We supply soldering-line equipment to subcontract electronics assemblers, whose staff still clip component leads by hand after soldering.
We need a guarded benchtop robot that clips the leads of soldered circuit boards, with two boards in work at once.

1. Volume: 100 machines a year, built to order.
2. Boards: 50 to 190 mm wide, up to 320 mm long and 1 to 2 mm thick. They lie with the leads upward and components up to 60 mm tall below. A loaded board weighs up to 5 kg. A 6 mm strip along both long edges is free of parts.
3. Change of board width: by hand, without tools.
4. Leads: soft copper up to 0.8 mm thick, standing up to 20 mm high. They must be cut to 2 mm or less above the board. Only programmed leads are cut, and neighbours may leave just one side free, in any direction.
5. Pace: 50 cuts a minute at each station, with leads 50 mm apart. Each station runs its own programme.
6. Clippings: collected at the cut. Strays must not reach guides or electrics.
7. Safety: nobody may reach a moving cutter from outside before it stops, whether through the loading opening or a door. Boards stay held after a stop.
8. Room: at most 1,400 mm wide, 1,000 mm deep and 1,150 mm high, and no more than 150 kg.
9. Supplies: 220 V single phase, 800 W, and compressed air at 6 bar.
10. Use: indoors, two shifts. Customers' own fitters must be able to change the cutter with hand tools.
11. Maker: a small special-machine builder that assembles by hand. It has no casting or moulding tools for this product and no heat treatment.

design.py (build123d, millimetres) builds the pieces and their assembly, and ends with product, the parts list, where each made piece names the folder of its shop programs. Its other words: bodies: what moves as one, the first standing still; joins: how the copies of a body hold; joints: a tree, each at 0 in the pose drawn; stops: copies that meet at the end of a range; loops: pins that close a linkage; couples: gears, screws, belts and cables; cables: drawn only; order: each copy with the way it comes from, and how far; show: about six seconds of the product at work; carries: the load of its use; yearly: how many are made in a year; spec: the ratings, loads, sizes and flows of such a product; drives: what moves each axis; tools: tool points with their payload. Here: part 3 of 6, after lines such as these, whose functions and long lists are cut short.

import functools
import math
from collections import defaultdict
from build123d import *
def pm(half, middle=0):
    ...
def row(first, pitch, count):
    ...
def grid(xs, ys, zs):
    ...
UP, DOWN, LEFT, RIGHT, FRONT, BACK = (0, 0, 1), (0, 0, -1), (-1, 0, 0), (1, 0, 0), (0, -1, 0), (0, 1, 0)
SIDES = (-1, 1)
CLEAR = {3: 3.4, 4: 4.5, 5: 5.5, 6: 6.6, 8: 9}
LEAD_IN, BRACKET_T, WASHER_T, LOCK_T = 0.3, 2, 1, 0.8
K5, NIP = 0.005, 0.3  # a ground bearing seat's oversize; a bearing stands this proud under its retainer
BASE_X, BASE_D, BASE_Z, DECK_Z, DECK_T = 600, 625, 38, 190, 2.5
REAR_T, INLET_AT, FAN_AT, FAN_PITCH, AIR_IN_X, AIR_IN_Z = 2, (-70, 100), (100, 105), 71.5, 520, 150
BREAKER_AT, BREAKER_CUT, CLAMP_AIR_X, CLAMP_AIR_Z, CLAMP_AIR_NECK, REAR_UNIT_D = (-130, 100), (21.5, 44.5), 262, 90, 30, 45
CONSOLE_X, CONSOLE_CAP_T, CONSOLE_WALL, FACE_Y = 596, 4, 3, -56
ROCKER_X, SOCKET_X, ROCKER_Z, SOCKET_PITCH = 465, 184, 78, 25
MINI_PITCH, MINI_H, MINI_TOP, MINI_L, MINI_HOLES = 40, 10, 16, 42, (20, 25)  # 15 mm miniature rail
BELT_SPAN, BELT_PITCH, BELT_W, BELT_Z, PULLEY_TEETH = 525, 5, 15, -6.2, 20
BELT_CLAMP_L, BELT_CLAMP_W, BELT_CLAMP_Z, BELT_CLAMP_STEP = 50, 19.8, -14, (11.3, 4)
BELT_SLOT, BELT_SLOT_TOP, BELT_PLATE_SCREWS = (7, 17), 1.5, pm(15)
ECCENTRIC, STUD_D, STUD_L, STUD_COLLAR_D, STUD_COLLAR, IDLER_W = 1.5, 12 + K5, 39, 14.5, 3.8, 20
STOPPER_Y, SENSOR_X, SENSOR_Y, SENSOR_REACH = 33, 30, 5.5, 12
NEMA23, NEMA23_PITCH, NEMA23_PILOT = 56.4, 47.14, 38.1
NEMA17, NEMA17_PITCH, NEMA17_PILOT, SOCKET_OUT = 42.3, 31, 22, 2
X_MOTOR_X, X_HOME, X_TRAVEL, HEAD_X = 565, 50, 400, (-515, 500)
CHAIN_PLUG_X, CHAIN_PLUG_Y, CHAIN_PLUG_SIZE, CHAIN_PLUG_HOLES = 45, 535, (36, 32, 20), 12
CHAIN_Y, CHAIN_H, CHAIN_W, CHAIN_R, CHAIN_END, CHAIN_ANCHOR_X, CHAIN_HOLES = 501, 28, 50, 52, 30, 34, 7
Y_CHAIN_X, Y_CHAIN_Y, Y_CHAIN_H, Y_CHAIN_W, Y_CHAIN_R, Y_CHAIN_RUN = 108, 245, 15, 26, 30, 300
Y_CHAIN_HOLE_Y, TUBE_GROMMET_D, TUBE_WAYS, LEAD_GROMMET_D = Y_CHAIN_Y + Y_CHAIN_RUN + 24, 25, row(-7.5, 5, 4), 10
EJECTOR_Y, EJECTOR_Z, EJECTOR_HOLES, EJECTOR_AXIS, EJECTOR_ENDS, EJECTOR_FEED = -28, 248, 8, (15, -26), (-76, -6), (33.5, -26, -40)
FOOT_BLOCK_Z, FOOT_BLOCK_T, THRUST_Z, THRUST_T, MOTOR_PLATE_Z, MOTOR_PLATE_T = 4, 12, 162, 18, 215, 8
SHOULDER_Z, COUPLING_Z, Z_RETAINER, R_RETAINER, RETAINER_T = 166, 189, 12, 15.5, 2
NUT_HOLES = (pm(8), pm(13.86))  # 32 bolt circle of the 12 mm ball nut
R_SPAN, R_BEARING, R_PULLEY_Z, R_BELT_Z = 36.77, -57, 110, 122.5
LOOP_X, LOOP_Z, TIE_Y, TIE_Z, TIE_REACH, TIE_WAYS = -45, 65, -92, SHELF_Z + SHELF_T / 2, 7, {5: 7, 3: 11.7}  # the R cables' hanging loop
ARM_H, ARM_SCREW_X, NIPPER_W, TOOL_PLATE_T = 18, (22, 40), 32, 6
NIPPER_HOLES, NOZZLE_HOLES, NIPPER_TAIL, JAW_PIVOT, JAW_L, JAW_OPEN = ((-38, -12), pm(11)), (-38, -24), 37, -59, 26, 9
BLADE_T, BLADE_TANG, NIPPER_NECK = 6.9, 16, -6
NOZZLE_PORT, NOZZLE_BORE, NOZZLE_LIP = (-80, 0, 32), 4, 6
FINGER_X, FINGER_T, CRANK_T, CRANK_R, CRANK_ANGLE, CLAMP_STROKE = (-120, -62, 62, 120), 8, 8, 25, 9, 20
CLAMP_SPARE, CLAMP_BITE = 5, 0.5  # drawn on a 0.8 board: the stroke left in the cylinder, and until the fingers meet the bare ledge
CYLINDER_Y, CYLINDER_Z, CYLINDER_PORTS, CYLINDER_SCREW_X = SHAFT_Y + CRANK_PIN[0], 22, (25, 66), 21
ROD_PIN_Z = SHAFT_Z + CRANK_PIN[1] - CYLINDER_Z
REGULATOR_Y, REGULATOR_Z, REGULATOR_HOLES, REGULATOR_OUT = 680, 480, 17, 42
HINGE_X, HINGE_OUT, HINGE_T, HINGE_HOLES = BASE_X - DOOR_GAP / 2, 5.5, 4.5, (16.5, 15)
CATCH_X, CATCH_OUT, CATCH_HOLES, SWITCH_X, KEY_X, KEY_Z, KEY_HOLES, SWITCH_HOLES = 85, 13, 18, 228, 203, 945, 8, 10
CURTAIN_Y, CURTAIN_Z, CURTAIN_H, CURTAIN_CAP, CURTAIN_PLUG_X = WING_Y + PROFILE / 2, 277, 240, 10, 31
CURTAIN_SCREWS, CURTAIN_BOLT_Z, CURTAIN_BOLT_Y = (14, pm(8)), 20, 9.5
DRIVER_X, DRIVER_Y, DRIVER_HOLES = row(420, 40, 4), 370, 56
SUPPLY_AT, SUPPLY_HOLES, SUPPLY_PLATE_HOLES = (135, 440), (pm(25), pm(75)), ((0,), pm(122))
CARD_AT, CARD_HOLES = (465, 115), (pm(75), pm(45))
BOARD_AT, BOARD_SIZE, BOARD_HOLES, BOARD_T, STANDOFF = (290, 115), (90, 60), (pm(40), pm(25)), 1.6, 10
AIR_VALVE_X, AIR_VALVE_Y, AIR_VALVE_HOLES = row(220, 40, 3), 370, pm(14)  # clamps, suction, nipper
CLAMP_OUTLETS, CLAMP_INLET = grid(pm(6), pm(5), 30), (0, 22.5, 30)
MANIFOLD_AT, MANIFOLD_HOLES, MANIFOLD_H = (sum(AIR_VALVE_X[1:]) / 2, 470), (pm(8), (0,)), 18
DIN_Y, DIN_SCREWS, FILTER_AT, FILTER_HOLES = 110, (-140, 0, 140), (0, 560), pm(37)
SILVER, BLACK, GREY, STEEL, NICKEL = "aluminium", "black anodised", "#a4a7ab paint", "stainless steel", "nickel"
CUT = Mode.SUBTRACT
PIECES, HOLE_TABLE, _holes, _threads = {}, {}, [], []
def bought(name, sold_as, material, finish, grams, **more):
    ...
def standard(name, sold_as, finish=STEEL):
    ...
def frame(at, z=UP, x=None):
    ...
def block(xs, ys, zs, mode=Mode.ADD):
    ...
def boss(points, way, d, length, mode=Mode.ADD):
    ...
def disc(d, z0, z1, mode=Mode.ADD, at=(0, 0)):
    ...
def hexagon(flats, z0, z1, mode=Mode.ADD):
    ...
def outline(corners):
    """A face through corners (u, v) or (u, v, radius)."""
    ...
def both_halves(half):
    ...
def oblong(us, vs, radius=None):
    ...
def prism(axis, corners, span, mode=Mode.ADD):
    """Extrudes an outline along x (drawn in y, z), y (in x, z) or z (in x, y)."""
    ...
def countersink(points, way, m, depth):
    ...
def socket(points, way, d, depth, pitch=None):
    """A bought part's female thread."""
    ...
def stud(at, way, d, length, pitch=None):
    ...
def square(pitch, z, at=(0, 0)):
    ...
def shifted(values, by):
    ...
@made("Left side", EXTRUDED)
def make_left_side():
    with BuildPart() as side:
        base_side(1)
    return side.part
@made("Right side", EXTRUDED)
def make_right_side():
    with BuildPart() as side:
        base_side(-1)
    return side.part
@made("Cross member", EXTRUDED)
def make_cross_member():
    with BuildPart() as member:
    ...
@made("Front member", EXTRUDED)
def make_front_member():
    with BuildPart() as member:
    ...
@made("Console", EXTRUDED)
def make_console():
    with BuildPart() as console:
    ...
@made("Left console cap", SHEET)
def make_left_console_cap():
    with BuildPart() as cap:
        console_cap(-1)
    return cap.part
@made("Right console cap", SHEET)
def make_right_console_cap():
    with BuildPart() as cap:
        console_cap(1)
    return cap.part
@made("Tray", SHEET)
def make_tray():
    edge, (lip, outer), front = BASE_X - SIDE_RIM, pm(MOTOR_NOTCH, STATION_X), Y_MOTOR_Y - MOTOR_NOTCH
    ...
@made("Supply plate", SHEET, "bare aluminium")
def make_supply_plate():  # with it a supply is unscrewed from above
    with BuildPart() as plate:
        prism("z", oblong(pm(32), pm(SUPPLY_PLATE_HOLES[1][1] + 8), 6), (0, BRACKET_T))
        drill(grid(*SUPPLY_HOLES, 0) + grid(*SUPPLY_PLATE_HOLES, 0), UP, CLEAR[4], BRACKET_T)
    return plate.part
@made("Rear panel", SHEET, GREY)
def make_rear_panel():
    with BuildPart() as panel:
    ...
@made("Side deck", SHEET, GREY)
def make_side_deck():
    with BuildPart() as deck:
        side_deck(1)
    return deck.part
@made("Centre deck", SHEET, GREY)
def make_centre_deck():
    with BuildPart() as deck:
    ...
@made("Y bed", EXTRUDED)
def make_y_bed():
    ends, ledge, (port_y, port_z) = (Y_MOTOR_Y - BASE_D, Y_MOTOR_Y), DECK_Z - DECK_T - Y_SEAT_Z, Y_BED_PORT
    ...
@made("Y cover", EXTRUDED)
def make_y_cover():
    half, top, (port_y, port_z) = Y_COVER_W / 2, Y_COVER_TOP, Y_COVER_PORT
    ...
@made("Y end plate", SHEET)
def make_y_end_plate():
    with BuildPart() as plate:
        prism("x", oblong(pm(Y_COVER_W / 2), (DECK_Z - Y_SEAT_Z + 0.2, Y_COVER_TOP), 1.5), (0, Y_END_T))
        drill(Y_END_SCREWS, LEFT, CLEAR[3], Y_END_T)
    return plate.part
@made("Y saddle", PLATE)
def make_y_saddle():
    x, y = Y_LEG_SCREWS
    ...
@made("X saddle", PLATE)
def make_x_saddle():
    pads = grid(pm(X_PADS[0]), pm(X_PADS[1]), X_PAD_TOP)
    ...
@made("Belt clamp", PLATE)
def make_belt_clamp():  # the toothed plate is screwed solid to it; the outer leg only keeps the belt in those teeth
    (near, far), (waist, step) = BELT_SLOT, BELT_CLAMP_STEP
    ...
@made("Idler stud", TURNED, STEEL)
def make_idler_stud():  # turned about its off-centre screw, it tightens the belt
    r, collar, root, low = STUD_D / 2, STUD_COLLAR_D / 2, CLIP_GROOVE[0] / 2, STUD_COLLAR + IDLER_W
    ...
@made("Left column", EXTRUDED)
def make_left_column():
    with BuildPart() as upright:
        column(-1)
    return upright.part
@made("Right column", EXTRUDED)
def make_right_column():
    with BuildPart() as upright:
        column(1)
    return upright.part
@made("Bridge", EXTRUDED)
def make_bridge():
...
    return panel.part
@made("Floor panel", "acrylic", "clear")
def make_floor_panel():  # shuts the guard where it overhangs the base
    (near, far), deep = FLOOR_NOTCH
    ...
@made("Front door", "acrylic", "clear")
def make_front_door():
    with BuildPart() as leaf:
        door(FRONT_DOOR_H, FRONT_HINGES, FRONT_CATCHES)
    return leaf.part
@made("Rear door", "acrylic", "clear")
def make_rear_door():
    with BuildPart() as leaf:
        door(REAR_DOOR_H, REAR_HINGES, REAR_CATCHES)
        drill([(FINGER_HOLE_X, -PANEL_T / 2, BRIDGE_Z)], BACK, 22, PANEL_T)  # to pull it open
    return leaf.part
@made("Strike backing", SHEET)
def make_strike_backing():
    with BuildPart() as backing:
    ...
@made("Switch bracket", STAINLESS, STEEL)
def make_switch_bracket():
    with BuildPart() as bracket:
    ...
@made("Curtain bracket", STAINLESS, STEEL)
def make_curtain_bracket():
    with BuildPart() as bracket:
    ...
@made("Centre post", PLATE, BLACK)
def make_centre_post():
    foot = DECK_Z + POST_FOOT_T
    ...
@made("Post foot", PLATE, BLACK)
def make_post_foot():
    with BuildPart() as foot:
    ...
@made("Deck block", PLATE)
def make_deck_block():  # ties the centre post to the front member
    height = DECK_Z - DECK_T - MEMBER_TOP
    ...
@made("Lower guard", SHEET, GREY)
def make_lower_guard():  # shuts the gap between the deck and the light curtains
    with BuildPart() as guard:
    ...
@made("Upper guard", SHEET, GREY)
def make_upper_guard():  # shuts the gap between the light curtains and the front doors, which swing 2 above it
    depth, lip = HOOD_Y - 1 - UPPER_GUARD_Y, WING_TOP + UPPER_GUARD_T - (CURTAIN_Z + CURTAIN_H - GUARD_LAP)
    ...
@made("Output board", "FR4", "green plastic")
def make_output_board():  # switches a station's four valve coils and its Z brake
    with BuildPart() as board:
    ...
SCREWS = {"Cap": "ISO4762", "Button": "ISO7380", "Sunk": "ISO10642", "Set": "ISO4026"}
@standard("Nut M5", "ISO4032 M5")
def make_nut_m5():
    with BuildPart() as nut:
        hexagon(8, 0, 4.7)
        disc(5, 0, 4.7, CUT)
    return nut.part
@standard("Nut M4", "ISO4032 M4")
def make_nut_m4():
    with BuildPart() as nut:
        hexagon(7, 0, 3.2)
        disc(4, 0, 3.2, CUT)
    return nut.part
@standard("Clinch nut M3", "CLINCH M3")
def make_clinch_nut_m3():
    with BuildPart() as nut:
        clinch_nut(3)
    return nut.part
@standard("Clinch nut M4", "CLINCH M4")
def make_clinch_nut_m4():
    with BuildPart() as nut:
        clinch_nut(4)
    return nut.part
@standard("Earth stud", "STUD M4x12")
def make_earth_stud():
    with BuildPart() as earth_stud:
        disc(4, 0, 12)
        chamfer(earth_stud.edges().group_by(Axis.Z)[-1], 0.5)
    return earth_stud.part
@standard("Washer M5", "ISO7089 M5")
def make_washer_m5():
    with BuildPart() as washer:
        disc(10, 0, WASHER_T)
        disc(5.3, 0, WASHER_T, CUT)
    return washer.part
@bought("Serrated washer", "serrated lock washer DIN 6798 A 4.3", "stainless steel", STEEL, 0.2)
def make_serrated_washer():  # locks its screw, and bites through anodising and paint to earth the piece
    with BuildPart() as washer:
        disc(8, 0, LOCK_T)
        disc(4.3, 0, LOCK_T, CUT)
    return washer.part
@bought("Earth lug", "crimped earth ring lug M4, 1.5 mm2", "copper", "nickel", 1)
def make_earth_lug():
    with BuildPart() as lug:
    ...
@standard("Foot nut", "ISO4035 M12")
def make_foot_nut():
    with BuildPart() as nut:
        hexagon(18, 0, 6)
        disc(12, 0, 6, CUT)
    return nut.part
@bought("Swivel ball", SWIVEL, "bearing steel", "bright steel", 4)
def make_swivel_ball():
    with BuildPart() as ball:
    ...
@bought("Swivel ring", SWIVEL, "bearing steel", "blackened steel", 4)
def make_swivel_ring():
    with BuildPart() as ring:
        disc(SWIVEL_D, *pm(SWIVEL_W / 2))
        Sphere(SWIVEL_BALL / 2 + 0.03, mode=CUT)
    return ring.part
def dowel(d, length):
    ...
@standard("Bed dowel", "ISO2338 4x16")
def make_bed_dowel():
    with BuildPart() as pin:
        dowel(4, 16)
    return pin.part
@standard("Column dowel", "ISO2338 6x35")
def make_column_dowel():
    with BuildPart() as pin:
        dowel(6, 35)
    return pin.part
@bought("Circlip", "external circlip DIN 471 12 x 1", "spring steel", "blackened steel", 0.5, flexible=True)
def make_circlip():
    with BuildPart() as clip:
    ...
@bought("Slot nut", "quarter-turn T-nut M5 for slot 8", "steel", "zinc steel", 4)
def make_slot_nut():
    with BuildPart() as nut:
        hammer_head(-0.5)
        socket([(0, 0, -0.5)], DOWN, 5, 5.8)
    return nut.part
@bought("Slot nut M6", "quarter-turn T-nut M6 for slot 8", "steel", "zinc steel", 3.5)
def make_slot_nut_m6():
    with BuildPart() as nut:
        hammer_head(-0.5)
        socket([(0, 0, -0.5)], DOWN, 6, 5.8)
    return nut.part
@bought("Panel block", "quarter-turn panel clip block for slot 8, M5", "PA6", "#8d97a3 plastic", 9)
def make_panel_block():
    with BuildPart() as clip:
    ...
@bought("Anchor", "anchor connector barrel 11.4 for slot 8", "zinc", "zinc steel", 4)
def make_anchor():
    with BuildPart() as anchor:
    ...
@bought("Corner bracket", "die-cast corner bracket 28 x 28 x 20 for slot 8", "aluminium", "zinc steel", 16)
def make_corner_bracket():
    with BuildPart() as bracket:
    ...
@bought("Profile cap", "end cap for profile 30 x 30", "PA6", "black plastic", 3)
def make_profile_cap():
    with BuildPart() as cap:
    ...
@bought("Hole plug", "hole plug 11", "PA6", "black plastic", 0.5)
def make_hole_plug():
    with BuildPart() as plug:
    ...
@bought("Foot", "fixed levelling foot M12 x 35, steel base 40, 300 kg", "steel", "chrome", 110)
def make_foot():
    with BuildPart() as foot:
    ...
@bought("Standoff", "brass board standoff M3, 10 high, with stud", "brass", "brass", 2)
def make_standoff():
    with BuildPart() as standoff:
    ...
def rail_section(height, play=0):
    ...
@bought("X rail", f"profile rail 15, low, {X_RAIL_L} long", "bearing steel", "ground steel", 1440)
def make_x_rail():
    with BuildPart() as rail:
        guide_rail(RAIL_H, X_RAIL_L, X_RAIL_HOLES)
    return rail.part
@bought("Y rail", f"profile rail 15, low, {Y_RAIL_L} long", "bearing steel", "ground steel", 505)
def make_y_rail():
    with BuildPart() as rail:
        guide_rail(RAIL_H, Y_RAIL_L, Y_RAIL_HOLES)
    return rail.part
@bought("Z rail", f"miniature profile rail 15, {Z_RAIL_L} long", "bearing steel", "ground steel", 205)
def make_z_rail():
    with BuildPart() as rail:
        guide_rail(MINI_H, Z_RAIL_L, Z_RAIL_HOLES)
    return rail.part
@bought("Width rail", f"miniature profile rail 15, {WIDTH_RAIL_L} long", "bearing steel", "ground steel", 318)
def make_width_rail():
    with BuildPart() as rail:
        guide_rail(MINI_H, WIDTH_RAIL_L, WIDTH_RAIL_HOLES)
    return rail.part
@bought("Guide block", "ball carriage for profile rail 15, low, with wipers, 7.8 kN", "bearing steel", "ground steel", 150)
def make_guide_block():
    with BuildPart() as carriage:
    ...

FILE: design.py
def miniature_block():
    block(pm(13.5), pm(16), (4, MINI_TOP))
    block(pm(MINI_L / 2), pm(15.5), (4, MINI_TOP - 0.6))
    prism("x", rail_section(MINI_H, 0.05), pm(MINI_L), CUT)
    for s in SIDES:  # grease port and screws of each wiper
        boss([(s * MINI_L / 2, 0, 12.8)] + grid(s * MINI_L / 2, pm(11.5), 9), (-s, 0, 0), 3.5, 1, CUT)
    socket(grid(pm(MINI_HOLES[0] / 2), pm(MINI_HOLES[1] / 2), MINI_TOP), DOWN, 3, 4.5)


@bought("Mini block", "ball carriage for miniature profile rail 15, with wipers, 4.61 kN", "bearing steel", "#2349b5 plastic", 59)
def make_mini_block():
    with BuildPart() as carriage:
        miniature_block()
    return carriage.part


@bought("Stopper", "urethane stopper bolt 16 x 14, M4", "steel", "#cfc57a plastic", 6)
def make_stopper():
    with BuildPart() as stopper:
        disc(16, 0, 14)
        fillet(stopper.edges().group_by(Axis.Z)[-1], 1.5)
        hexagon(3, 10, 14, CUT)
        stud((0, 0, 0), DOWN, 4, 6)
    return stopper.part


def stator(side, length, tail, pilot, shaft):
    """The flange lies on z = 0; the tail holds the encoder, and the keyed socket faces -y."""
    half = side / 2
    prism("z", both_halves([(half - 4, -half), (half, 4 - half), (half, half - 4), (half - 4, half)]), (-length, 0))
    prism("z", oblong(pm(half - 6), pm(half - 6), 6), (-length - tail, -length))
    block(pm(8), (-half - SOCKET_OUT, 0), pm(6, 20 - length))
    disc(pilot, 0, 1.6)
    disc(shaft + 0.1, 4 - length, 1.6, CUT)
    disc(half + 1, 9 - length, -9, CUT)


def stator23(length, tail):
    stator(NEMA23, length, tail, NEMA23_PILOT, 8)
    boss(square(NEMA23_PITCH, 0), DOWN, 5.1, 5, CUT)
    for x, y, _ in square(NEMA23_PITCH + 4, 0):
        prism("z", oblong(pm(6.8, x), pm(6.8, y), 4.8), (-length - tail, -5), CUT)


def rotor(side, length, shaft, reach):
    disc(shaft, 4.1 - length, reach)
    disc(side / 2, 9.1 - length, -9.1)
    block((shaft / 2 - 0.5, shaft), pm(shaft), (2, reach), CUT)


AXIS_MOTOR = "closed-loop stepper motor NEMA 23, 56 x 76, D shaft 8, 2 N m, 24 V 3.5 A, 1000-line encoder"
Z_MOTOR = "closed-loop stepper motor NEMA 23, 56 x 56, D shaft 8, 1.2 N m, 24 V 3 A, 1000-line encoder, power-off brake 1 N m"
TURN_MOTOR = "closed-loop stepper motor NEMA 17, 42 x 40, D shaft 5, 0.42 N m, 24 V 1.5 A, 1000-line encoder"


@bought("Axis motor", AXIS_MOTOR, "steel", "black paint", 900)
def make_axis_motor():
    with BuildPart() as motor:
        stator23(76, 20)
    return motor.part


@bought("Axis rotor", AXIS_MOTOR, "steel", "bright steel", 250)
def make_axis_rotor():
    with BuildPart() as shaft:
        rotor(NEMA23, 76, 8, 21)
    return shaft.part


@bought("Z motor", Z_MOTOR, "steel", "black paint", 850)
def make_z_motor():
    with BuildPart() as motor:
        stator23(56, 44)
    return motor.part


@bought("Z rotor", Z_MOTOR, "steel", "bright steel", 170)
def make_z_rotor():
    with BuildPart() as shaft:
        rotor(NEMA23, 56, 8, 21)
    return shaft.part


@bought("R motor", TURN_MOTOR, "steel", "black paint", 270)
def make_r_motor():
    with BuildPart() as motor:
        stator(NEMA17, 40, 20, NEMA17_PILOT, 5)
        socket(square(NEMA17_PITCH, 0), DOWN, 3, 4.5)
    return motor.part


@bought("R rotor", TURN_MOTOR, "steel", "bright steel", 60)
def make_r_rotor():
    with BuildPart() as shaft:
        rotor(NEMA17, 40, 5, 24)
    return shaft.part


HTD5, GT2 = (5, 0.57, 2.0, 1.17), (2, 0.25, 0.72, 0.38)  # pitch, pitch line to land, tooth depth, pitch line to back


def tooth(form, play=0):
    """Corners of a belt tooth: along the belt, and outward from the pitch line."""
    pitch, land, depth, _ = form
    return both_halves([(-0.3 * pitch - play, -land), (-0.17 * pitch - play, -land - depth - play)])


def toothed_wheel(form, teeth, z, face, flange_d, flange_t):
    radius = teeth * form[0] / (2 * math.pi)
    with BuildSketch(Plane.XY.offset(z)) as rim:
        Circle(radius - form[1] - 0.02)
        with PolarLocations(radius, teeth):
            add(outline([(h, u) for u, h in tooth(form, 0.02 * form[0])]), mode=CUT)
    extrude(rim.sketch, face + 2 * flange_t)
    for low in (z, z + face + flange_t):
        disc(flange_d, low, low + flange_t)


def pulley_hub(d, length, hole, height):
    disc(d, 0, length)
    disc(hole, 0, height, CUT)
    for way in (RIGHT, BACK):
        socket([Vector(way) * (hole / 2 - 1) + (0, 0, length / 2)], way, 4, (d - hole) / 2 + 1)


@bought("Drive pulley", "timing pulley HTD 5M, 20 teeth, 15 mm belt, bore 8", "aluminium", SILVER, 42)
def make_drive_pulley():
    with BuildPart() as pulley:
        toothed_wheel(HTD5, PULLEY_TEETH, 8, 17, 36, 1.5)
        pulley_hub(23, 8, 8, 28)
    return pulley.part


@bought("Idler pulley", "toothed idler pulley HTD 5M, 20 teeth, 15 mm belt, seats 21", "aluminium", SILVER, 22)
def make_idler_pulley():
    with BuildPart() as pulley:
        toothed_wheel(HTD5, PULLEY_TEETH, 0, 17, 36, 1.5)
        disc(19, 0, IDLER_W, CUT)
        for z in (0, IDLER_W - 5):
            disc(20.99, z, z + 5, CUT)
    return pulley.part


@bought("R motor pulley", "timing pulley GT2, 20 teeth, 6 mm belt, bore 5", "aluminium", SILVER, 6)
def make_r_motor_pulley():
    with BuildPart() as pulley:
        toothed_wheel(GT2, 20, 7, 7, 16, 1)
        pulley_hub(16, 7, 5, 16)
    return pulley.part


@bought("Spindle pulley", "timing pulley GT2, 60 teeth, 6 mm belt, bore 12", "aluminium", SILVER, 33)
def make_spindle_pulley():
    with BuildPart() as pulley:
        toothed_wheel(GT2, 60, 8, 7, 42, 1)
        pulley_hub(25, 8, 12, 17)
    return pulley.part


def timing_belt(form, small, large, span, width):
    """Round a pulley at the origin and one at x = span."""
    pitch, back = form[0], form[3]
    r1, r2 = (n * pitch / (2 * math.pi) for n in (small, large))
    lean = math.asin((r1 - r2) / span)
    run, wrap = span * math.cos(lean), r2 * (math.pi - 2 * lean)
    length = 2 * run + wrap + r1 * (math.pi + 2 * lean)

    def spot(s, h):
        s %= length
        if s < run + wrap:
            x, r, turn, on = (0, r1, math.pi / 2 - lean, s) if s < run else (span, r2, math.pi / 2 - lean - (s - run) / r2, 0)
        else:
            s -= run + wrap
            x, r, turn, on = (span, r2, lean - math.pi / 2, s) if s < run else (0, r1, lean - math.pi / 2 - (s - run) / r1, 0)
        return (x + (r + h) * math.cos(turn) + on * math.sin(turn), (r + h) * math.sin(turn) - on * math.cos(turn), 0)

    a, b, c, d = (spot(s, back) for s in (0, run, run + wrap, 2 * run + wrap))
    outside = Wire([Edge.make_line(a, b), Edge.make_three_point_arc(b, (span + r2 + back, 0), c), Edge.make_line(c, d), Edge.make_three_point_arc(d, (-r1 - back, 0), a)])
    inside = Wire.make_polygon([spot(k * pitch + u, h) for k in range(round(length / pitch)) for u, h in tooth(form)])
    extrude(Pos(0, 0, -width / 2) * Face(outside, [inside]), width, dir=UP)


@bought("Axis belt", "timing belt HTD 5M, 15 wide, endless, 1150 long, steel cords", "rubber", "black rubber", 65, flexible=True)
def make_axis_belt():
    with BuildPart() as belt:
        timing_belt(HTD5, PULLEY_TEETH, PULLEY_TEETH, BELT_SPAN, BELT_W)
    return belt.part


@bought("R belt", "timing belt round-tooth 2 mm, 6 wide, endless, 158 long, 79 teeth", "rubber", "black rubber", 1.2, flexible=True)
def make_r_belt():
    with BuildPart() as belt:
        timing_belt(GT2, 20, 60, R_SPAN, 6)
    return belt.part


@bought("Belt plate", "toothed belt clamp plate HTD 5M, 15 x 50, tapped M4", "aluminium", SILVER, 14)
def make_belt_plate():
    line = PULLEY_TEETH * BELT_PITCH / (2 * math.pi)
    with BuildPart() as plate:
        block(pm(BELT_CLAMP_L / 2), (BELT_SLOT[0], line - HTD5[1] - 0.01), pm(BELT_W / 2, BELT_Z))
        for x in row(-BELT_CLAMP_L / 2, BELT_PITCH, BELT_CLAMP_L // BELT_PITCH + 1):
            prism("z", [(x + u, line + h) for u, h in tooth(HTD5, 0.02)], pm(BELT_W, BELT_Z), CUT)
        socket(grid(BELT_PLATE_SCREWS, BELT_SLOT[0], BELT_Z), BACK, 4, 6)
    return plate.part


BALL_SCREW = "ball screw and nut 12 x 10, thread 149 long, 3.9 kN"


@bought("Ball screw", BALL_SCREW, "bearing steel", "bright steel", 135)
def make_ball_screw():
    with BuildPart() as screw:
        disc(6 + K5, FOOT_BLOCK_Z + 5, COUPLING_Z + 11)
        disc(12, FOOT_BLOCK_Z + FOOT_BLOCK_T, SHOULDER_Z)
        disc(8 + K5, SHOULDER_Z, SHOULDER_Z + 12)
        stud((0, 0, SHOULDER_Z + 12), UP, 8, 10, pitch=1)
        block((2.5, 4), pm(3), (COUPLING_Z, COUPLING_Z + 11), CUT)  # flat for the coupling's set screw
    return screw.part


@bought("Ball nut", BALL_SCREW, "bearing steel", "grey steel", 120)
def make_ball_nut():
    with BuildPart() as nut:
        disc(40, -8, 0)
        block(pm(15), pm(20), (-8, 0), Mode.INTERSECT)
        disc(23.98, 0, 26)
        disc(12.1, -8, 26, CUT)
        boss(grid(*NUT_HOLES, 0), DOWN, CLEAR[4], 8, CUT)
    return nut.part


@bought("Buffer ring", "urethane buffer ring 24 x 16 x 7", "rubber", "#cfc57a plastic", 2)
def make_buffer_ring():
    with BuildPart() as ring:
        disc(24, 0, 7)
        disc(16, 0, 7, CUT)
    return ring.part


def lock_nut(m, nose, flats):
    disc(nose, 0, 2.5)
    hexagon(flats, 2.5, 7)
    socket([(0, 0, 0)], UP, m, 7, pitch=1)


@bought("Screw lock nut", "precision bearing lock nut M8 x 1", "steel", "blackened steel", 5)
def make_screw_lock_nut():
    with BuildPart() as nut:
        lock_nut(8, 12, 14)
    return nut.part


@bought("Spindle lock nut", "precision bearing lock nut M15 x 1", "steel", "blackened steel", 10)
def make_spindle_lock_nut():
    with BuildPart() as nut:
        lock_nut(15, 19, 22)
    return nut.part


@bought("Coupling", "flexible shaft coupling 20 x 25, bores 6 and 8", "aluminium", SILVER, 17)
def make_coupling():
    with BuildPart() as coupling:
        disc(20, 0, 25)
        for z, s in ((10, 1), (12, -1), (14, 1)):
            block(pm(10), (s * 5, s * 10), (z, z + 0.8), CUT)
        disc(6, 0, 12, CUT)
        disc(8, 12, 25, CUT)
        socket(grid(10, 0, (5, 20)), LEFT, 4, 8)
    return coupling.part


@bought("Home sensor", "flat inductive proximity sensor 22 x 10 x 5, range 4 mm on any metal, 24 V, with three-core lead", "PBT-GF30", "black plastic", 8)
def make_home_sensor():
    with BuildPart() as sensor:
        block((-SENSOR_REACH - 6, 4), pm(5), (0, 5))
        countersink([(0, 0, 5)], DOWN, 3, 5)
    return sensor.part


@bought("Head junction", "junction box 36 x 28 x 12 with three keyed sockets and a trunk lead", "PA6", "black plastic", 20)
def make_head_junction():
    with BuildPart() as junction:
        prism("z", oblong(pm(18), pm(14), 2), (0, 12))
        boss(grid(0, pm(8), 0), UP, CLEAR[3], 12, CUT)
    return junction.part


@bought("Chain junction", "connector block 36 x 32 x 20 with three keyed plug pairs, M3 inserts", "PA6", "black plastic", 25)
def make_chain_junction():
    length, width, height = CHAIN_PLUG_SIZE
    with BuildPart() as junction:
        prism("z", oblong(pm(length / 2), pm(width / 2), 2), (0, height))
        socket(grid(pm(CHAIN_PLUG_HOLES), 0, 0), UP, 3, 8)
    return junction.part

@bought("Tie mount", "screw-on cable tie mount M3, with its tie", "PA6", "black plastic", 1)
def make_tie_mount():
    band = pm(2, TIE_REACH)
    with BuildPart() as mount:
        prism("y", oblong(pm(4.5), (-5, TIE_REACH + 4), 1.5), (0, 4))
        prism("z", oblong(pm(3.7), (1, 14.4), 3), band)
        prism("z", oblong(pm(2.7), (4.3, 13.4), 2), band, CUT)
        countersink([(0, 4, 0)], FRONT, 3, 4)
    return mount.part


def drag_chain(height, width, radius, run, moving):
    """The loop stands over the origin."""
    t = round(height / 9)

    def band(inset, past):
        arcs = [[(-r * math.sin(math.radians(a)), radius - r * math.cos(math.radians(a))) for a in row(0, 45, 5)] for r in (radius - inset, radius - height + inset)]
        ends = (run - 11 + past, CHAIN_END + 15 + past)
        return [(ends[0], inset), *arcs[0], (ends[1], 2 * radius - inset), (ends[1], 2 * radius - height + inset), *arcs[1][::-1], (ends[0], height - inset)]

    prism("y", band(0, 0), pm(width / 2))
    prism("y", band(t, 1), pm(width / 2 - t), CUT)
    block((-radius - 1, run), pm(width), (-1, height + 0.4) if moving else (height, 3 * radius), CUT)
    if moving:
        trap = (2 * radius - t - 3, 2 * radius - t)
        block(pm(7, CHAIN_END), pm(width / 2 - t), trap)
        for y in pm(CHAIN_HOLES):  # pockets that hold the nuts
            block((CHAIN_END - 4.2, CHAIN_END + 7), pm(3.6, y), trap, CUT)
        boss(grid(CHAIN_END, pm(CHAIN_HOLES), 2 * radius), DOWN, CLEAR[4], t, CUT)
        return
    joints = row(height / 2, 1.2 * height, int((run - height) / (1.2 * height)))
    with Locations(*grid(joints, pm(width / 2), height / 2)):
        Box(1.5, t, height, mode=CUT)
    with Locations(*grid(joints, 0, height)):
        Box(height / 2, width - 2 * t, 2 * t, mode=CUT)
    block((run - 12, run + 8), pm(width / 2), (0, t))
    boss(grid(run, pm(CHAIN_HOLES), 0), UP, CLEAR[4], t, CUT)


X_CHAIN, Y_CHAIN = "drag chain 22 x 44 inside, R38, with end brackets", "drag chain 11 x 22 inside, R22, with end brackets"


@bought("X chain run", X_CHAIN, "PA6", "black plastic", 300)
def make_x_chain_run():
    with BuildPart() as chain:
        drag_chain(CHAIN_H, CHAIN_W, CHAIN_R, X_MOTOR_X - X_HOME + CHAIN_END - CHAIN_ANCHOR_X, False)
    return chain.part


@bought("X chain loop", X_CHAIN, "PA6", "black plastic", 90)
def make_x_chain_loop():
    with BuildPart() as chain:
        drag_chain(CHAIN_H, CHAIN_W, CHAIN_R, X_TRAVEL, True)
    return chain.part


@bought("Y chain run", Y_CHAIN, "PA6", "black plastic", 65)
def make_y_chain_run():
    with BuildPart() as chain:
        drag_chain(Y_CHAIN_H, Y_CHAIN_W, Y_CHAIN_R, Y_CHAIN_RUN, False)
    return chain.part


@bought("Y chain loop", Y_CHAIN, "PA6", "black plastic", 20)
def make_y_chain_loop():
    with BuildPart() as chain:
        drag_chain(Y_CHAIN_H, Y_CHAIN_W, Y_CHAIN_R, Y_CHAIN_RUN, True)
    return chain.part


# ---------------------------------------------------------------- air parts
NIPPER = "square air nipper 32, single-acting cylinder with spring return, 6 bar, with blade set for 1 mm copper"


@bought("Nipper", NIPPER, "aluminium", "#1673b8 paint", 190)
def make_nipper():
    half = NIPPER_W / 2
    with BuildPart() as nipper:
        prism("z", [(-66, -8, 3), (-45, -half), (NIPPER_NECK, -half), (NIPPER_NECK, half), (-45, half), (-66, 8, 3)], pm(half))
        prism("y", [(-66, -10), (-52, -10), (-45, -half), (NIPPER_NECK, -half), (NIPPER_NECK, half), (-45, half), (-52, 10), (-66, 10)], pm(half), Mode.INTERSECT)
        prism("x", oblong(pm(half), pm(half), 2.5), (-66, NIPPER_NECK), Mode.INTERSECT)
        boss([(NIPPER_NECK, 0, 0)], RIGHT, 30, NIPPER_TAIL - NIPPER_NECK)
        fillet(nipper.edges().sort_by(Axis.X)[-1], 2)
        heads = grid(NIPPER_HOLES[0][1], -half - 3, pm(7))  # two screw heads on its free side
        boss(heads, BACK, 7, 3)
        boss(heads, BACK, 3, 2, CUT)
        block((-66, -48), pm(half), pm(3.5), CUT)
        block((-48, JAW_PIVOT + BLADE_TANG + 0.5), pm(3.02), pm(3.5), CUT)
        disc(3.98, -11, 11, CUT, (JAW_PIVOT, 0))
        socket(grid(NIPPER_HOLES[0], half, NIPPER_HOLES[1]), FRONT, 3, 5)
        socket(grid(NOZZLE_HOLES, 0, half), DOWN, 3, 5)
        socket([(NIPPER_TAIL, 0, 0)], LEFT, 5, 6)
    return nipper.part


def jaw_blade(s):
    """s is 1 for the left blade and -1 for the right. Their hubs lie one on the other, and both edges on the underside."""
    half = BLADE_T / 2
    hub = sorted((s * 0.05, s * half))
    disc(12, *hub)
    block((-9, 0), (s * 0.5, s * 6), hub)
    prism("z", [(-8, 0), (-JAW_L, 0), (-JAW_L, s * 2.5), (-14, s * 7), (-8, s * 7)], pm(half))
    prism("x", [(0, 0.05 - half), (s * 2, half + 0.05), (0, half + 0.05)], (-JAW_L, -10), CUT)  # ground bevel
    disc(4.05, -4, 4, CUT)


@bought("Nipper blade", NIPPER, "tool steel", "blackened steel", 9)
def make_nipper_blade():
    with BuildPart() as blade:
        jaw_blade(1)
        with Locations(Rot(0, 0, JAW_OPEN / 2)):  # its tang holds it still in the body
            block((4, BLADE_TANG), pm(3), (0.05, BLADE_T / 2))
    return blade.part


@bought("Counter blade", NIPPER, "tool steel", "blackened steel", 9)
def make_counter_blade():
    with BuildPart() as blade:
        jaw_blade(-1)
    return blade.part


@standard("Blade pin", "ISO2338 4x20")
def make_blade_pin():
    with BuildPart() as pin:
        dowel(4, 20)
    return pin.part


def one_touch(m, length, passage):
    hexagon(10, 0, 8)
    disc(10, 8, 17)
    stud((0, 0, 0), DOWN, m, length)
    disc(passage, -length, 17, CUT)
    disc(6, 6, 17, CUT)


@bought("Air fitting", "straight one-touch fitting M5 with gasket, for 6 mm hose", "brass", "nickel", 6)
def make_air_fitting():
    with BuildPart() as fitting:
        one_touch(5, 4, 2.5)
    return fitting.part


@bought("Suction fitting", "full-bore one-touch fitting M8 with gasket, for 6 mm hose", "brass", "nickel", 8)
def make_suction_fitting():
    with BuildPart() as fitting:
        one_touch(8, 8, NOZZLE_BORE)
        with Locations((0, 0, -6)):
            Cone(3.2, NOZZLE_BORE / 2, 4, mode=CUT)
    return fitting.part


@bought("Air inlet", "one-touch bulkhead union M12 x 1 for 6 mm hose", "brass", "nickel", 16)
def make_air_inlet():
    with BuildPart() as union:
        hexagon(17, 0, 8)
        disc(11, 8, 13)
        stud((0, 0, 0), DOWN, 12, 14, pitch=1)
        disc(4, -14, 13, CUT)
        for span in ((2, 13), (-14, -3)):
            disc(6, *span, CUT)
    return union.part


@bought("Air inlet nut", "panel nut M12 x 1", "brass", "nickel", 4)
def make_air_inlet_nut():
    with BuildPart() as nut:
        hexagon(17, -4, 0)
        socket([(0, 0, 0)], DOWN, 12, 4, pitch=1)
    return nut.part


@bought("Flow control", "one-way flow control elbow M5, 4 mm tube", "brass", "nickel", 9)
def make_flow_control():
    with BuildPart() as control:
        hexagon(8, 0, 4)
        disc(10, 4, 15)
        boss([(0, 0, 9.5)], RIGHT, 9, 18)
        disc(4, 15, 22)
        disc(8, 22, 27)
        stud((0, 0, 0), DOWN, 5, 4)
        boss([(8, 0, 9.5)], RIGHT, 4, 10, CUT)
    return control.part


CYLINDER = "compact air cylinder 20 x 25 with rear clevis, rod M8, 6 bar"


@bought("Clamp cylinder", CYLINDER, "aluminium", SILVER, 165)
def make_clamp_cylinder():
    with BuildPart() as cylinder:
        prism("z", both_halves([(14, -18), (18, -14), (18, 14), (14, 18)]), (16, 76))
        for s in SIDES:
            block((s * 15, s * 18), (-11, -7), (21, 76), CUT)  # sensor grooves
            block((s * 8, s * 11), (-18, -16), (21, 76), CUT)
        disc(20, 74.5, 76, CUT)  # round the rod's gland
        disc(15, 74.5, 76)
        prism("x", [(-9, -9, 8), (9, -9, 8), (9, 16), (-9, 16)], pm(9))
        block(pm(4.1), pm(9), (-9, 13.5), CUT)
        boss([(-9, 0, 0)], RIGHT, 6.05, 18, CUT)
        disc(20, 58 - CLAMP_STROKE, 66 + CLAMP_SPARE, CUT)
        disc(10.1, 66, 76, CUT)
        boss(square(24, 76), DOWN, 6, 3, CUT)
        socket(grid(0, -18, CYLINDER_PORTS), BACK, 5, 5)
    return cylinder.part


@bought("Piston rod", CYLINDER, "stainless steel", "chrome", 35)
def make_piston_rod():
    with BuildPart() as rod:
        disc(19.9, 58, 66)
        disc(10, 66, ROD_PIN_Z - 33)
        hexagon(12, ROD_PIN_Z - 33, ROD_PIN_Z - 28)
        stud((0, 0, ROD_PIN_Z - 28), UP, 8, 10)
    return rod.part


@bought("Rod fork", "rod clevis M8, pin 6, gap 8", "steel", "grey steel", 36)
def make_rod_fork():
    with BuildPart() as fork:
        prism("x", [(-8, -20, 2), (8, -20, 2), (8, 9, 7), (-8, 9, 7)], pm(8))
        disc(14, -28, -20)
        block(pm(4.1), pm(8), (-16, 9), CUT)
        boss([(-8, 0, 0)], RIGHT, 6.05, 16, CUT)
        socket([(0, 0, -28)], UP, 8, 12)
    return fork.part


@standard("Pivot pin", "ISO2338 6x20")
def make_pivot_pin():
    with BuildPart() as pin:
        dowel(6, 20)
    return pin.part


@bought("Thumb screw", "star knob screw 28, M6 x 55", "steel", "blackened steel", 20)
def make_thumb_screw():
    with BuildPart() as screw:
        disc(28, 59, 67)
        with Locations((0, 0, 63)), PolarLocations(16.5, 6):
            Cylinder(4.5, 8, mode=CUT)
        disc(12, 55, 59)
        stud((0, 0, 55), DOWN, 6, 55)
    return screw.part


@bought("Thumb screw pad", "round thrust pad 16, M6", "steel", "chrome", 8)
def make_thumb_screw_pad():
    with BuildPart() as pad:
        disc(16, 0, 7)
        chamfer(pad.edges().group_by(Axis.Z)[-1], 2)
        socket([(0, 0, 0)], UP, 6, 7)
    return pad.part


@bought("Ejector", "in-line ring-jet ejector with a clear 4 mm bore and a bracket, 6 mm tube, 6 bar", "aluminium", "#55575b paint", 75)
def make_ejector():
    (x, y), (low, high), feed = EJECTOR_AXIS, EJECTOR_ENDS, Vector(EJECTOR_FEED)
    with BuildPart() as ejector:
        prism("x", oblong((-22, 14), (-34, 8), 2), (0, 3))
        block((0, 27), (-38, -14), (-26, -16))
        for d, z0, z1 in ((12, low - 10, high + 10), (18, -68, -14), (25, -54, -30), (16, low - 10, low - 8), (16, high + 8, high + 10)):
            disc(d, z0, z1, at=(x, y))
        with BuildSketch(Plane.XY.offset(low - 5), Plane.XY.offset(high - 8)), Locations((x, y)):
            RegularPolygon(8.5, 6, major_radius=False)
        extrude(amount=13)
        boss([(x, y, feed.Z - 5)], RIGHT, 10, feed.X - x)  # the elbow for its air
        boss([feed - (0, 0, 11)], UP, 11, 21)
        boss([(x, y, low - 10), (x, y, high), feed], UP, 6, 10, CUT)
        disc(NOZZLE_BORE, low, high, CUT, (x, y))
        boss(grid(0, pm(EJECTOR_HOLES), 0), RIGHT, CLEAR[3], 3, CUT)
    return ejector.part


@bought("Air valve", "pneumatic double-solenoid valve 5/2, stays where it is switched, twin push-in outlets, 24 V DC 3 W", "aluminium", SILVER, 170)
def make_air_valve():
    with BuildPart() as valve:
        block(pm(13.5), pm(28), (0, 18))
        for s in SIDES:
            block(pm(11), (s * 28, s * 70), (0, 22))
        boss(grid(0, AIR_VALVE_HOLES, 0), UP, 3.3, 18, CUT)
        boss([*CLAMP_OUTLETS, CLAMP_INLET], DOWN, 9.5, 12)
    return valve.part


@bought("Three-way valve", "pneumatic solenoid valve 3/2, normally closed, with push-in ports and muffler, 24 V DC 3 W", "aluminium", SILVER, 95)
def make_three_way_valve():
    with BuildPart() as valve:
        block(pm(13.5), pm(20), (0, 18))
        block(pm(11), (-62, -20), (0, 22))
        boss(grid(0, AIR_VALVE_HOLES, 0), UP, 3.3, 18, CUT)
        disc(12, 18, 30)
        boss([(0, 20, 9)], BACK, 12, 14)
    return valve.part


@bought("Air manifold", "four-way distributor block, 6 mm push-in ports", "PBT-GF30", "light grey plastic", 35)
def make_air_manifold():
    with BuildPart() as manifold:
        block(pm(28), pm(10), (0, MANIFOLD_H))
        boss(grid(shifted(AIR_VALVE_X[1:], -MANIFOLD_AT[0]), -18, 9), BACK, 12, 36)
        boss(grid(*MANIFOLD_HOLES, 0), UP, CLEAR[3], MANIFOLD_H, CUT)
    return manifold.part


@bought("Clamp regulator", "panel regulator with a gauge in its knob, 0.5 to 4 bar, 6 mm push-in ports", "PBT-GF30", "light grey plastic", 110)
def make_clamp_regulator():
    with BuildPart() as regulator:
        prism("z", oblong(pm(18), pm(18), 4), (10 - REAR_UNIT_D, 0))
        boss(grid(pm(8), 0, -REAR_UNIT_D), UP, 12, 10)
        stud((0, 0, 0), UP, CLAMP_AIR_NECK, 10, pitch=1.5)
        disc(27, 10, 34)
        disc(22, 33, 34, CUT)
    return regulator.part


@bought("Regulator nut", "panel nut M30 x 1.5", "PA6", "black plastic", 3)
def make_regulator_nut():
    with BuildPart() as nut:
        hexagon(36, 0, 6)
        socket([(0, 0, 0)], UP, CLAMP_AIR_NECK, 6, pitch=1.5)
    return nut.part


REGULATOR = "filter-regulator G1/4 with gauge, bracket and push-in elbows, 10 bar"


@bought("Regulator", REGULATOR, "aluminium", "#2c2d30 paint", 260)
def make_regulator():
    x = REGULATOR_OUT
    with BuildPart() as regulator:
        prism("x", oblong(pm(26), pm(10), 3), (0, 5))
        block((0, x + 18), pm(18), (-10, -7))
        for d, z0, z1 in ((34, -22, -10), (36, -7, 0), (24, 0, 4), (28, 4, 26)):  # bonnet, ring nut, neck and knob
            disc(d, z0, z1, at=(x, 0))
        with Locations((x, 0, 18)), PolarLocations(14.5, 10):
            Cylinder(1.5, 16, mode=CUT)
        prism("z", oblong(pm(20, x), pm(20), 5), (-64, -22))
        boss([(x + 20, 0, -43)], RIGHT, 42, 18)
        boss([(x + 36, 0, -43)], RIGHT, 36, 2, CUT)
        boss([(x, -34, -40)], BACK, 14, 68)
        boss(grid(x, pm(31), -32), DOWN, 15, 32)
        socket(grid(0, pm(REGULATOR_HOLES), 0), RIGHT, 5, 5)
        socket([(x, 0, -64)], UP, 30, 9, pitch=1.5)
    return regulator.part


@bought("Regulator bowl", REGULATOR, "PC", "clear", 30)
def make_regulator_bowl():
    at = (REGULATOR_OUT, 0)
    with BuildPart() as bowl:
        disc(32, -120, -64, at=at)
        fillet(bowl.edges().group_by(Axis.Z)[0], 10)
        disc(10, -134, -120, at=at)
        stud((*at, -64), UP, 30, 8, pitch=1.5)
        disc(25, -110, -56, CUT, at)
    return bowl.part


@bought("Scrap cup", "in-line air filter with twist-off cup and muffler, 6 mm tube", "PC", "light grey plastic", 70)
def make_scrap_cup():  # the ejector blows the clippings into it
    with BuildPart() as cup:
        block(pm(25), (0, 4), pm(12))
        block(pm(12), (0, 44), pm(12))
        disc(40, -70, -12, at=(0, 24))
        boss([(0, 44, 0)], BACK, 16, 30)
        disc(11, 12, 22, at=(0, 12))
        disc(36, -68, -14, CUT, (0, 24))
        disc(NOZZLE_BORE, -14, 22, CUT, (0, 12))
        disc(8, -14, 5, CUT, (0, 32))
        boss([(0, 32, 0)], BACK, 7, 42, CUT)
        boss(grid(pm(18), 0, 0), BACK, CLEAR[4], 4, CUT)
    return cup.part


# ---------------------------------------------------------------- controls
@bought("Push button", "flat metal push button 19, short body, momentary, 24 V 2 A", "stainless steel", "chrome", 20)
def make_push_button():
    with BuildPart() as button:
        disc(22, 0, 2)
        chamfer(button.edges().group_by(Axis.Z)[-1], 1)
        disc(15.5, 1, 2, CUT)
        disc(14.5, 1, 2)
        stud((0, 0, 0), DOWN, 19, 14, pitch=1)
        disc(16, -24, -14)
    return button.part


@bought("Button nut", "panel nut M19 x 1", "brass", "nickel", 3)
def make_button_nut():
    with BuildPart() as nut:
        hexagon(22, -3, 0)
        socket([(0, 0, 0)], DOWN, 19, 3, pitch=1)
    return nut.part


@bought("Stop button", "mushroom emergency stop 22, head 32, turn to release, 2 NC, 24 V", "PA6", "#c81e28 plastic", 40)
def make_stop_button():
    with BuildPart() as button:
        disc(32, 16, 30)
        fillet(button.edges().group_by(Axis.Z)[-1], 5)
        disc(27, 2, 16)
        stud((0, 0, 2), DOWN, 22, 16, pitch=1)
        block(pm(8), pm(6.5), (-34, -14))
    return button.part


@bought("Stop guard", "guard collar for a 22 mm emergency stop", "PA6", "#f09020 plastic", 12)
def make_stop_guard():
    with BuildPart() as guard:
        with BuildSketch(Plane.XZ):
            add(outline([(11.2, 0), (27, 0), (27, 5), (23, 7), (21.5, 24), (19.5, 24), (19.5, 2), (11.2, 2)]))
        revolve(axis=Axis.Z)
        prism("y", both_halves([(10, 9, 3), (16, 25)]), pm(30), CUT)
    return guard.part


@bought("Stop nut", "panel nut M22 x 1", "PA6", "black plastic", 2)
def make_stop_nut():
    with BuildPart() as nut:
        disc(29, -5, 0)
        socket([(0, 0, 0)], DOWN, 22, 5, pitch=1)
    return nut.part


ROCKER = "snap-in rocker switch KCD4, 31 x 25, red, lit, two poles, 250 V 16 A"


@bought("Rocker frame", ROCKER, "PA6", "black plastic", 12)
def make_rocker_frame():
    with BuildPart() as switch:
        prism("z", oblong(pm(15.5), pm(12.5), 1), (0, 2))
        prism("z", oblong(pm(14.1), pm(10.85), 1.6), (-24, 0))
        prism("y", both_halves([(14.8, -CONSOLE_WALL - 0.05), (14, -10)]), pm(4))  # snap legs
        block(pm(12), pm(9.5), (-2, 2), CUT)
    return switch.part


@bought("Rocker", ROCKER, "PC", "#a81420 plastic", 3)
def make_rocker():
    with BuildPart() as rocker:
        prism("y", [(-11.8, -2), (11.8, -2), (11.8, 2.5), (0, 3.5), (-11.8, 7)], pm(9.3))
    return rocker.part


@bought("Pendant socket", "D-sub socket, 9 pins", "steel", "#6f8fb0 paint", 7)
def make_pendant_socket():
    with BuildPart() as connector:
        prism("z", oblong(pm(15.4), pm(6.3), 1), (0, 1))
        prism("z", both_halves([(7.5, -4, 2), (9, 4, 2)]), (-10, 7))
        boss(grid(pm(SOCKET_PITCH / 2), 0, 0), UP, 3.2, 1, CUT)
        boss(grid(row(-5.5, 2.75, 5), 1.4, 7) + grid(row(-4.1, 2.75, 4), -1.4, 7), DOWN, 1.1, 4, CUT)
    return connector.part


@bought("Jack screw", "D-sub jack screw M3 x 5 + 6", "brass", "nickel", 1)
def make_jack_screw():
    with BuildPart() as jack:
        hexagon(5, 0, 5)
        stud((0, 0, 0), DOWN, 3, 6)
        disc(2.4, 1, 5, CUT)
    return jack.part


@bought("Mains inlet", "flanged C14 inlet with slow fuse 6.3 A and switch, 250 V", "PA6", "black plastic", 30)
def make_mains_inlet():
    with BuildPart() as inlet:
        prism("z", both_halves([(15.5, -25.7), (15.5, -12), (25, -4), (25, 4), (15.5, 12), (15.5, 25.7)]), (0, 3))
        prism("z", oblong(pm(13.5), pm(23.5), 2), (-22, 0))
        block(pm(12), (-21.5, -5.5), (-14, 3), CUT)
        block(pm(9), (8, 20), (3, 6))
        boss(grid(pm(20), 0, 0), UP, CLEAR[3], 3, CUT)
    return inlet.part


@bought("Line filter", "mains filter 250 V 10 A", "steel", "zinc steel", 180)
def make_line_filter():
    with BuildPart() as line_filter:
        block(pm(25), pm(30), (0, 30))
        block(pm(8), pm(43), (0, 2))
        boss(grid(0, FILTER_HOLES, 0), UP, CLEAR[4], 2, CUT)
    return line_filter.part


@bought("Fan", "case fan 80 x 25 with M4 inserts, 24 V 3 W", "PBT-GF30", "black plastic", 80)
def make_fan():
    with BuildPart() as fan:
        prism("z", oblong(pm(40), pm(40), 4), (0, 25))
        disc(76, 0, 25, CUT)
        disc(32, 0, 24)
        block(pm(39), pm(2), (0, 3))
        with Locations((0, 0, 14)), PolarLocations(25, 7):
            Box(22, 1, 20, rotation=(45, 0, 0))
        socket(square(FAN_PITCH, 0), UP, 4, 25)
    return fan.part


@bought("Motor supply", "switching power supply in a flat case, 230 V to 24 V 14.6 A, 350 W", "aluminium", SILVER, 760)
def make_motor_supply():
    with BuildPart() as supply:
        block(pm(57.5), pm(107.5), (0, 30))
        block(pm(50), (-107.5, -92), (16, 30), CUT)
        socket(grid(*SUPPLY_HOLES, 0), UP, 4, 5)
    return supply.part


@bought("Stepper driver", "closed-loop stepper driver with quick stop, safe torque off and a logic input of its own, 24 V, 5 A peak, 118 x 75 x 34", "aluminium", "black paint", 270)
def make_stepper_driver():
    with BuildPart() as driver:
        block(pm(17), pm(50), (0, 75))
        block(pm(17), pm(60), (0, 3))
        boss(grid(0, pm(DRIVER_HOLES), 0), UP, CLEAR[4], 3, CUT)
    return driver.part


@bought("Motion card", "four-axis motion control card with pendant port, 24 V 6 W, 160 x 100", "FR4", "green plastic", 180)
def make_motion_card():
    with BuildPart() as card:
        block(pm(80), pm(50), (0, BOARD_T))
        for s in SIDES:
            block(pm(66), (s * 38, s * 49), (0, 16))
        block(pm(12), pm(12), (0, 4))
        boss(grid(*CARD_HOLES, 0), UP, 3.2, BOARD_T, CUT)
    return card.part


@bought("DIN rail", "DIN rail 35 x 7.5, 300 long", "steel", "zinc steel", 100)
def make_din_rail():
    with BuildPart() as rail:
        prism("x", both_halves([(13.5, 0), (13.5, 6.5), (17.5, 6.5), (17.5, 7.5), (12.5, 7.5), (12.5, 1)]), pm(150))  # EN 60715
        boss(grid(DIN_SCREWS, 0, 0), UP, CLEAR[4], 1, CUT)
    return rail.part


def din_case(width, height):
    prism("x", both_halves([(42, 4), (42, height - 20), (23, height - 20), (23, height)]), pm(width / 2))
    prism("x", both_halves([(15, 4), (15, 6.5), (17.5, 6.5), (17.5, 7.5)]), pm(width / 2), CUT)


@bought("Breaker", "snap-in two-pole thermal circuit breaker with rocker, 5 A, 250 V", "PA6", "black plastic", 35)
def make_breaker():
    u, v = (size / 2 for size in BREAKER_CUT)
    with BuildPart() as breaker:
        prism("z", oblong(pm(u + 2), pm(v + 3), 1), (0, 3))
        prism("z", oblong(pm(u - 0.15), pm(v - 0.15), 1), (-REAR_UNIT_D, 0))
        prism("x", both_halves([(v + 0.5, -REAR_T - 0.05), (v - 0.3, -10)]), pm(4))  # snap legs
        prism("x", [(-15, 3), (15, 3), (15, 4), (0, 5), (-15, 9)], pm(8))
    return breaker.part


@bought("Inrush limiter", "inrush current limiter 230 V 16 A, peak held to 23 A, DIN rail clip", "PC", "dark grey plastic", 115)
def make_inrush_limiter():
    with BuildPart() as case:
        din_case(35, 58)
    return case.part


@bought("Logic supply", "power supply 24 V 96 W, 4 A, DIN rail clip", "PC", "dark grey plastic", 270)
def make_logic_supply():
    with BuildPart() as case:
        din_case(55, 75)
    return case.part


@bought("Safety relay", "two-channel safety relay 24 V with reset and feedback loop, instant and 0.1 s delayed contacts, DIN rail clip", "PA6", "yellow plastic", 220)
def make_safety_relay():
    with BuildPart() as case:
        din_case(45, 75)
    return case.part


@bought("Curtain relay", "two-channel safety relay for one light curtain, 24 V, with reset, instant and 0.1 s delayed contacts, DIN rail clip", "PA6", "yellow plastic", 150)
def make_curtain_relay():
    with BuildPart() as case:
        din_case(22.5, 75)
    return case.part


@bought("Contactor", "contactor, two poles of 20 A and a mirror contact, coil 24 V, DIN rail clip", "PA6", "light grey plastic", 230)
def make_contactor():
    with BuildPart() as case:
        din_case(44, 75)
    return case.part


def grommet(d, ways):
    """Shuts a hole in the deck against clippings, and grips what passes."""
    disc(d + 4, 0, 2)
    disc(d, -DECK_T, 0)
    with BuildSketch(Plane.XZ) as lip:
        add(outline([(0, -DECK_T), (d / 2 + 0.7, -DECK_T), (d / 2 - 0.5, -DECK_T - 2), (0, -DECK_T - 2)]))
    revolve(lip.sketch, Axis.Z)
    boss(grid(ways, 0, 2), DOWN, 4, DECK_T + 4, CUT)


@bought("Tube grommet", "sealing grommet 25 for four 4 mm tubes", "rubber", "black rubber", 4)
def make_tube_grommet():
    with BuildPart() as seal:
        grommet(TUBE_GROMMET_D, TUBE_WAYS)
    return seal.part


@bought("Lead grommet", "sealing grommet 10 for a 4 mm lead", "rubber", "black rubber", 0.7)
def make_lead_grommet():
    with BuildPart() as seal:
        grommet(LEAD_GROMMET_D, 0)
    return seal.part


def make_bush(d, panel):
    with BuildPart() as bush:
        disc(d + 1.6, 0, 1)
        disc(d - 0.1, -panel - 4, 0)
        prism("x", both_halves([(d / 2 + 0.4, -panel - 0.05), (d / 2 - 0.4, -panel - 4)]), pm(1.2))  # snap barbs
        disc(d - 1.6, -panel - 4, 1, CUT)
    bush.part.label = f"Cable bush {d}x{panel:g}"
    return bush.part


# ---------------------------------------------------------------- doors and curtains
HINGE = "zinc hinge 50 x 48 for profile 30"


def hinge_plate(s):
    prism("y", [(s * 1.5, -25), (s * 24, -25, 3), (s * 24, 25, 3), (s * 1.5, 25)], (-HINGE_T, 0))
    disc(11, -25, 25, CUT, (0, -HINGE_OUT))
    countersink(grid(s * HINGE_HOLES[0], -HINGE_T, pm(HINGE_HOLES[1])), BACK, 5, HINGE_T)


@bought("Hinge leaf", HINGE, "zinc", SILVER, 38)
def make_hinge_leaf():
    with BuildPart() as leaf:
        hinge_plate(1)
        for span in ((-25, -8.6), (8.6, 25)):
            disc(10.5, *span, at=(0, -HINGE_OUT))
            block((1.5, 8), (-HINGE_T, 0), span)
        disc(5, -27, 27, at=(0, -HINGE_OUT))
    return leaf.part


@bought("Hinge flap", HINGE, "zinc", SILVER, 30)
def make_hinge_flap():
    with BuildPart() as flap:
        hinge_plate(-1)
        disc(10.5, -8.5, 8.5, at=(0, -HINGE_OUT))
        block((-8, -1.5), (-HINGE_T, 0), pm(8.5))
        disc(5.1, -9, 9, CUT, (0, -HINGE_OUT))
    return flap.part


@bought("Door catch", "magnetic catch for profile 30, 4 kg", "PA6", "nickel", 20)
def make_door_catch():
    with BuildPart() as catch:
        block(pm(14), pm(8), (-18, 0))
        prism("z", oblong(pm(26), pm(7), 3), (-3, 0))
        boss(grid(pm(CATCH_HOLES + 2), 0, 0), DOWN, CLEAR[5], 3, CUT)
    return catch.part


@bought("Strike plate", "strike plate 48 x 16 of a magnetic catch", "steel", "zinc steel", 11)
def make_strike_plate():
    with BuildPart() as strike:
        prism("y", oblong(pm(24), pm(8), 3), (0, 2))
        boss(grid(pm(CATCH_HOLES), 0, 0), BACK, CLEAR[4], 2, CUT)
    return strike.part


@bought("Door switch", "key-operated safety door switch, 2 NC, 24 V", "PA6", "#38393c plastic", 60)
def make_door_switch():
    with BuildPart() as switch:
        prism("y", oblong(pm(36), pm(13), 2), (-18, 0))
        block(pm(7.5, KEY_X - SWITCH_X), (-18, -5), pm(1.5), CUT)
        boss(grid(pm(SWITCH_HOLES), 0, 0), FRONT, CLEAR[4], 18, CUT)
        boss(grid(pm(SWITCH_HOLES), -13, 0), FRONT, 8, 5, CUT)
    return switch.part


@bought("Switch key", "actuator key of a safety door switch, tapped M4", "stainless steel", STEEL, 10)
def make_switch_key():
    with BuildPart() as key:
        prism("y", oblong(pm(14), pm(6), 2), (0, 5))
        block(pm(5), (0, 17), pm(1))
        socket(grid(pm(KEY_HOLES), 0, 0), BACK, 4, 5)
    return key.part


CURTAIN = "safety light curtain bar 30 x 36 x 240, resolution 14, 24 V 3 W"


@bought("Curtain bar", CURTAIN, "aluminium", "#ffd400 paint", 200)
def make_curtain_bar():
    with BuildPart() as bar:
        prism("z", oblong((4, 40), pm(15), 2), (CURTAIN_CAP, CURTAIN_H - CURTAIN_CAP))
        block((7, 40), pm(12), (0, CURTAIN_H), CUT)
    return bar.part


@bought("Curtain optics", CURTAIN, "PC", "black plastic", 90)
def make_curtain_optics():
    with BuildPart() as optics:
        block((7, 39.5), pm(12), (0, CURTAIN_H))
        for z, way in ((0, UP), (CURTAIN_H, DOWN)):
            prism("z", oblong((4, 40), pm(15), 2), (z, z + way[2] * CURTAIN_CAP))
            socket(grid(*CURTAIN_SCREWS, z), way, 3, 7)
        stud((CURTAIN_PLUG_X, 0, 0), DOWN, 12, 9, pitch=1)
        boss([(40, 0, CURTAIN_H - CURTAIN_CAP / 2)], RIGHT, 8, 0.8)  # the lens of its lamp
    return optics.part


@bought("Curtain plug", "keyed circular cable plug M12, 5 pins", "brass", "nickel", 20)
def make_curtain_plug():
    with BuildPart() as plug:
        with BuildSketch(Plane.XZ):
            add(outline([(0, 0), (7.5, 0), (7.5, -13), (6, -13), (6, -15), (7, -15), (7, -36), (4.5, -48), (0, -48)]))
        revolve(axis=Axis.Z)
        for z, d in zip(row(-40, -3, 3), row(14, -1.2, 3)):  # ribs of the strain relief
            disc(d, z, z + 1.5)
        socket([(0, 0, 0)], DOWN, 12, 10, pitch=1)
    return plug.part


@bought("Can", "polyethylene can, 10 litres", "HDPE", "#e4e4e2 plastic", 420, prop=True)
def make_can():
    with BuildPart() as can:
        block(pm(160), pm(98), (0, 160))
        fillet(can.edges(), 42)
        with BuildPart(mode=CUT) as room:
            block(pm(153), pm(96), (2, 158))
            fillet(room.edges(), 41)
        prism("x", oblong(pm(50), pm(32, 80), 20), (-160, -156), CUT)  # the pushed-in bottom
        block((-157.5, -156), pm(50), pm(1.5, 80))  # its pinch seam
        boss([(155, 0, 80)], RIGHT, 50, 22)  # neck and cap
    return can.part


# ---------------------------------------------------------------- fitting: places, bodies and order
PLACES, BODIES = defaultdict(list), defaultdict(list, frame=[])
ORDER, JOINS, JOINTS, STOPS, LOOPS, COUPLES, DRIVES, TOOLS, FLOWS = [], [], [], [], [], [], [], [], []
HERE = Location()

class Bench:
    """Fits copies in a local frame, onto one body, and notes each step."""

    def __init__(self, at=HERE, body="frame", steps=ORDER):
        self.at, self.body, self.steps = at, body, steps

    def on(self, place=HERE, body=None):
        return Bench(self.at * place, body or self.body, self.steps)

    def aside(self, place=HERE, body=None):
        return Bench(self.at * place, body or self.body, [])

    def point(self, p=(0, 0, 0)):
        return [round(v, 4) for v in (self.at * Pos(Vector(p))).position]

    def way(self, v):
        return [round(c, 6) for c in (self.at * Pos(Vector(v))).position - self.at.position]

    def copy(self, piece, place=HERE, body=None):
        PLACES[piece].append(self.at * place)
        name = f"{piece}-{len(PLACES[piece])}"
        BODIES[body or self.body].append(name)
        return name

    def step(self, names, way=UP, travel=30, **more):
        move = {"from": self.way(way), "travel": travel} if self.steps and way is not None else {}
        self.steps.append({"put": names, **move, **more})
        return names

    def put(self, piece, place=HERE, way=UP, travel=30, body=None):
        return self.step([self.copy(piece, place, body)], way, travel)[0]

    def several(self, piece, points, out=UP, travel=30):
        return self.step([self.copy(piece, frame(p, out)) for p in points], out, travel)

    def unit(self, fixed, moving, place=HERE, way=UP, travel=30, body=None):
        return self.step([self.copy(fixed, place), self.copy(moving, place, body)], way, travel)

    def screws(self, kind, m, length, points, out=UP, clear=5):
        piece = f"{kind} screw M{m}x{length}"
        PIECES[piece] = {"bought": f"{SCREWS[kind]} M{m}x{length}", "finish": STEEL}
        return self.several(piece, points, out, length + clear)

    def clinch(self, sheet, m, points, out, travel=10):
        join("press", sheet, *self.several(f"Clinch nut M{m}", points, out, travel))

    def bonded(self, kind, length, points, out=UP):
        """M4 screws on serrated washers."""
        self.several("Serrated washer", points, out, 10)
        self.screws(kind, 4, length, lifted(points, out, LOCK_T), out)

    def bushes(self, wall, d, panel, points, out=UP, along=RIGHT, **way_in):
        piece = f"Cable bush {d}x{panel:g}"
        PIECES[piece] = {"bought": f"nylon snap-in cable bush {d}, for a wall of {panel:g}", "material": "PA6", "finish": "black plastic", "grams": round(0.003 * d * (panel + 4), 1)}
        names = [self.copy(piece, frame(p, out, along)) for p in points]
        for name in self.step(names, None if way_in else out, panel + 8, **way_in):
            join("snap", name, wall)

    def turn_in(self, piece, points, out, along):
        return [self.step([self.copy(piece, frame(p, out, along))], out, 12, turn={"at": self.point(p), "axis": self.way(out), "angle": 90})[0] for p in points]

    def bearing(self, size, place, way, travel, inner=None, outer=None):
        for ring, grams in (("inner", 4), ("outer", 8)):
            sold = {"bought": "angular-contact ball bearing 708, 8 x 22 x 7", "material": "bearing steel", "grams": grams} if size == "708" else {"bought": f"BEARING {size}"}
            PIECES[f"Bearing {size} {ring} ring"] = {**sold, "finish": "bright steel" if ring == "inner" else "blackened steel"}
        return self.step([self.copy(f"Bearing {size} inner ring", place, inner), self.copy(f"Bearing {size} outer ring", place, outer)], way, travel)

    def mount(self, group, label, way=UP, travel=60, **more):
        step = {"put": ["@" + label], **({"from": self.way(way), "travel": travel} if self.steps and way is not None else {}), **more}
        self.steps.extend([{"group": label, "steps": group.steps}, step])

    def joint(self, name, kind, moves, at, axis, **more):
        JOINTS.append({"name": name, "type": kind, "on": self.body, "moves": moves, "at": self.point(at), "axis": self.way(axis), **more})


def join(how, first, *others):
    JOINS.extend([first, other, how] for other in others)
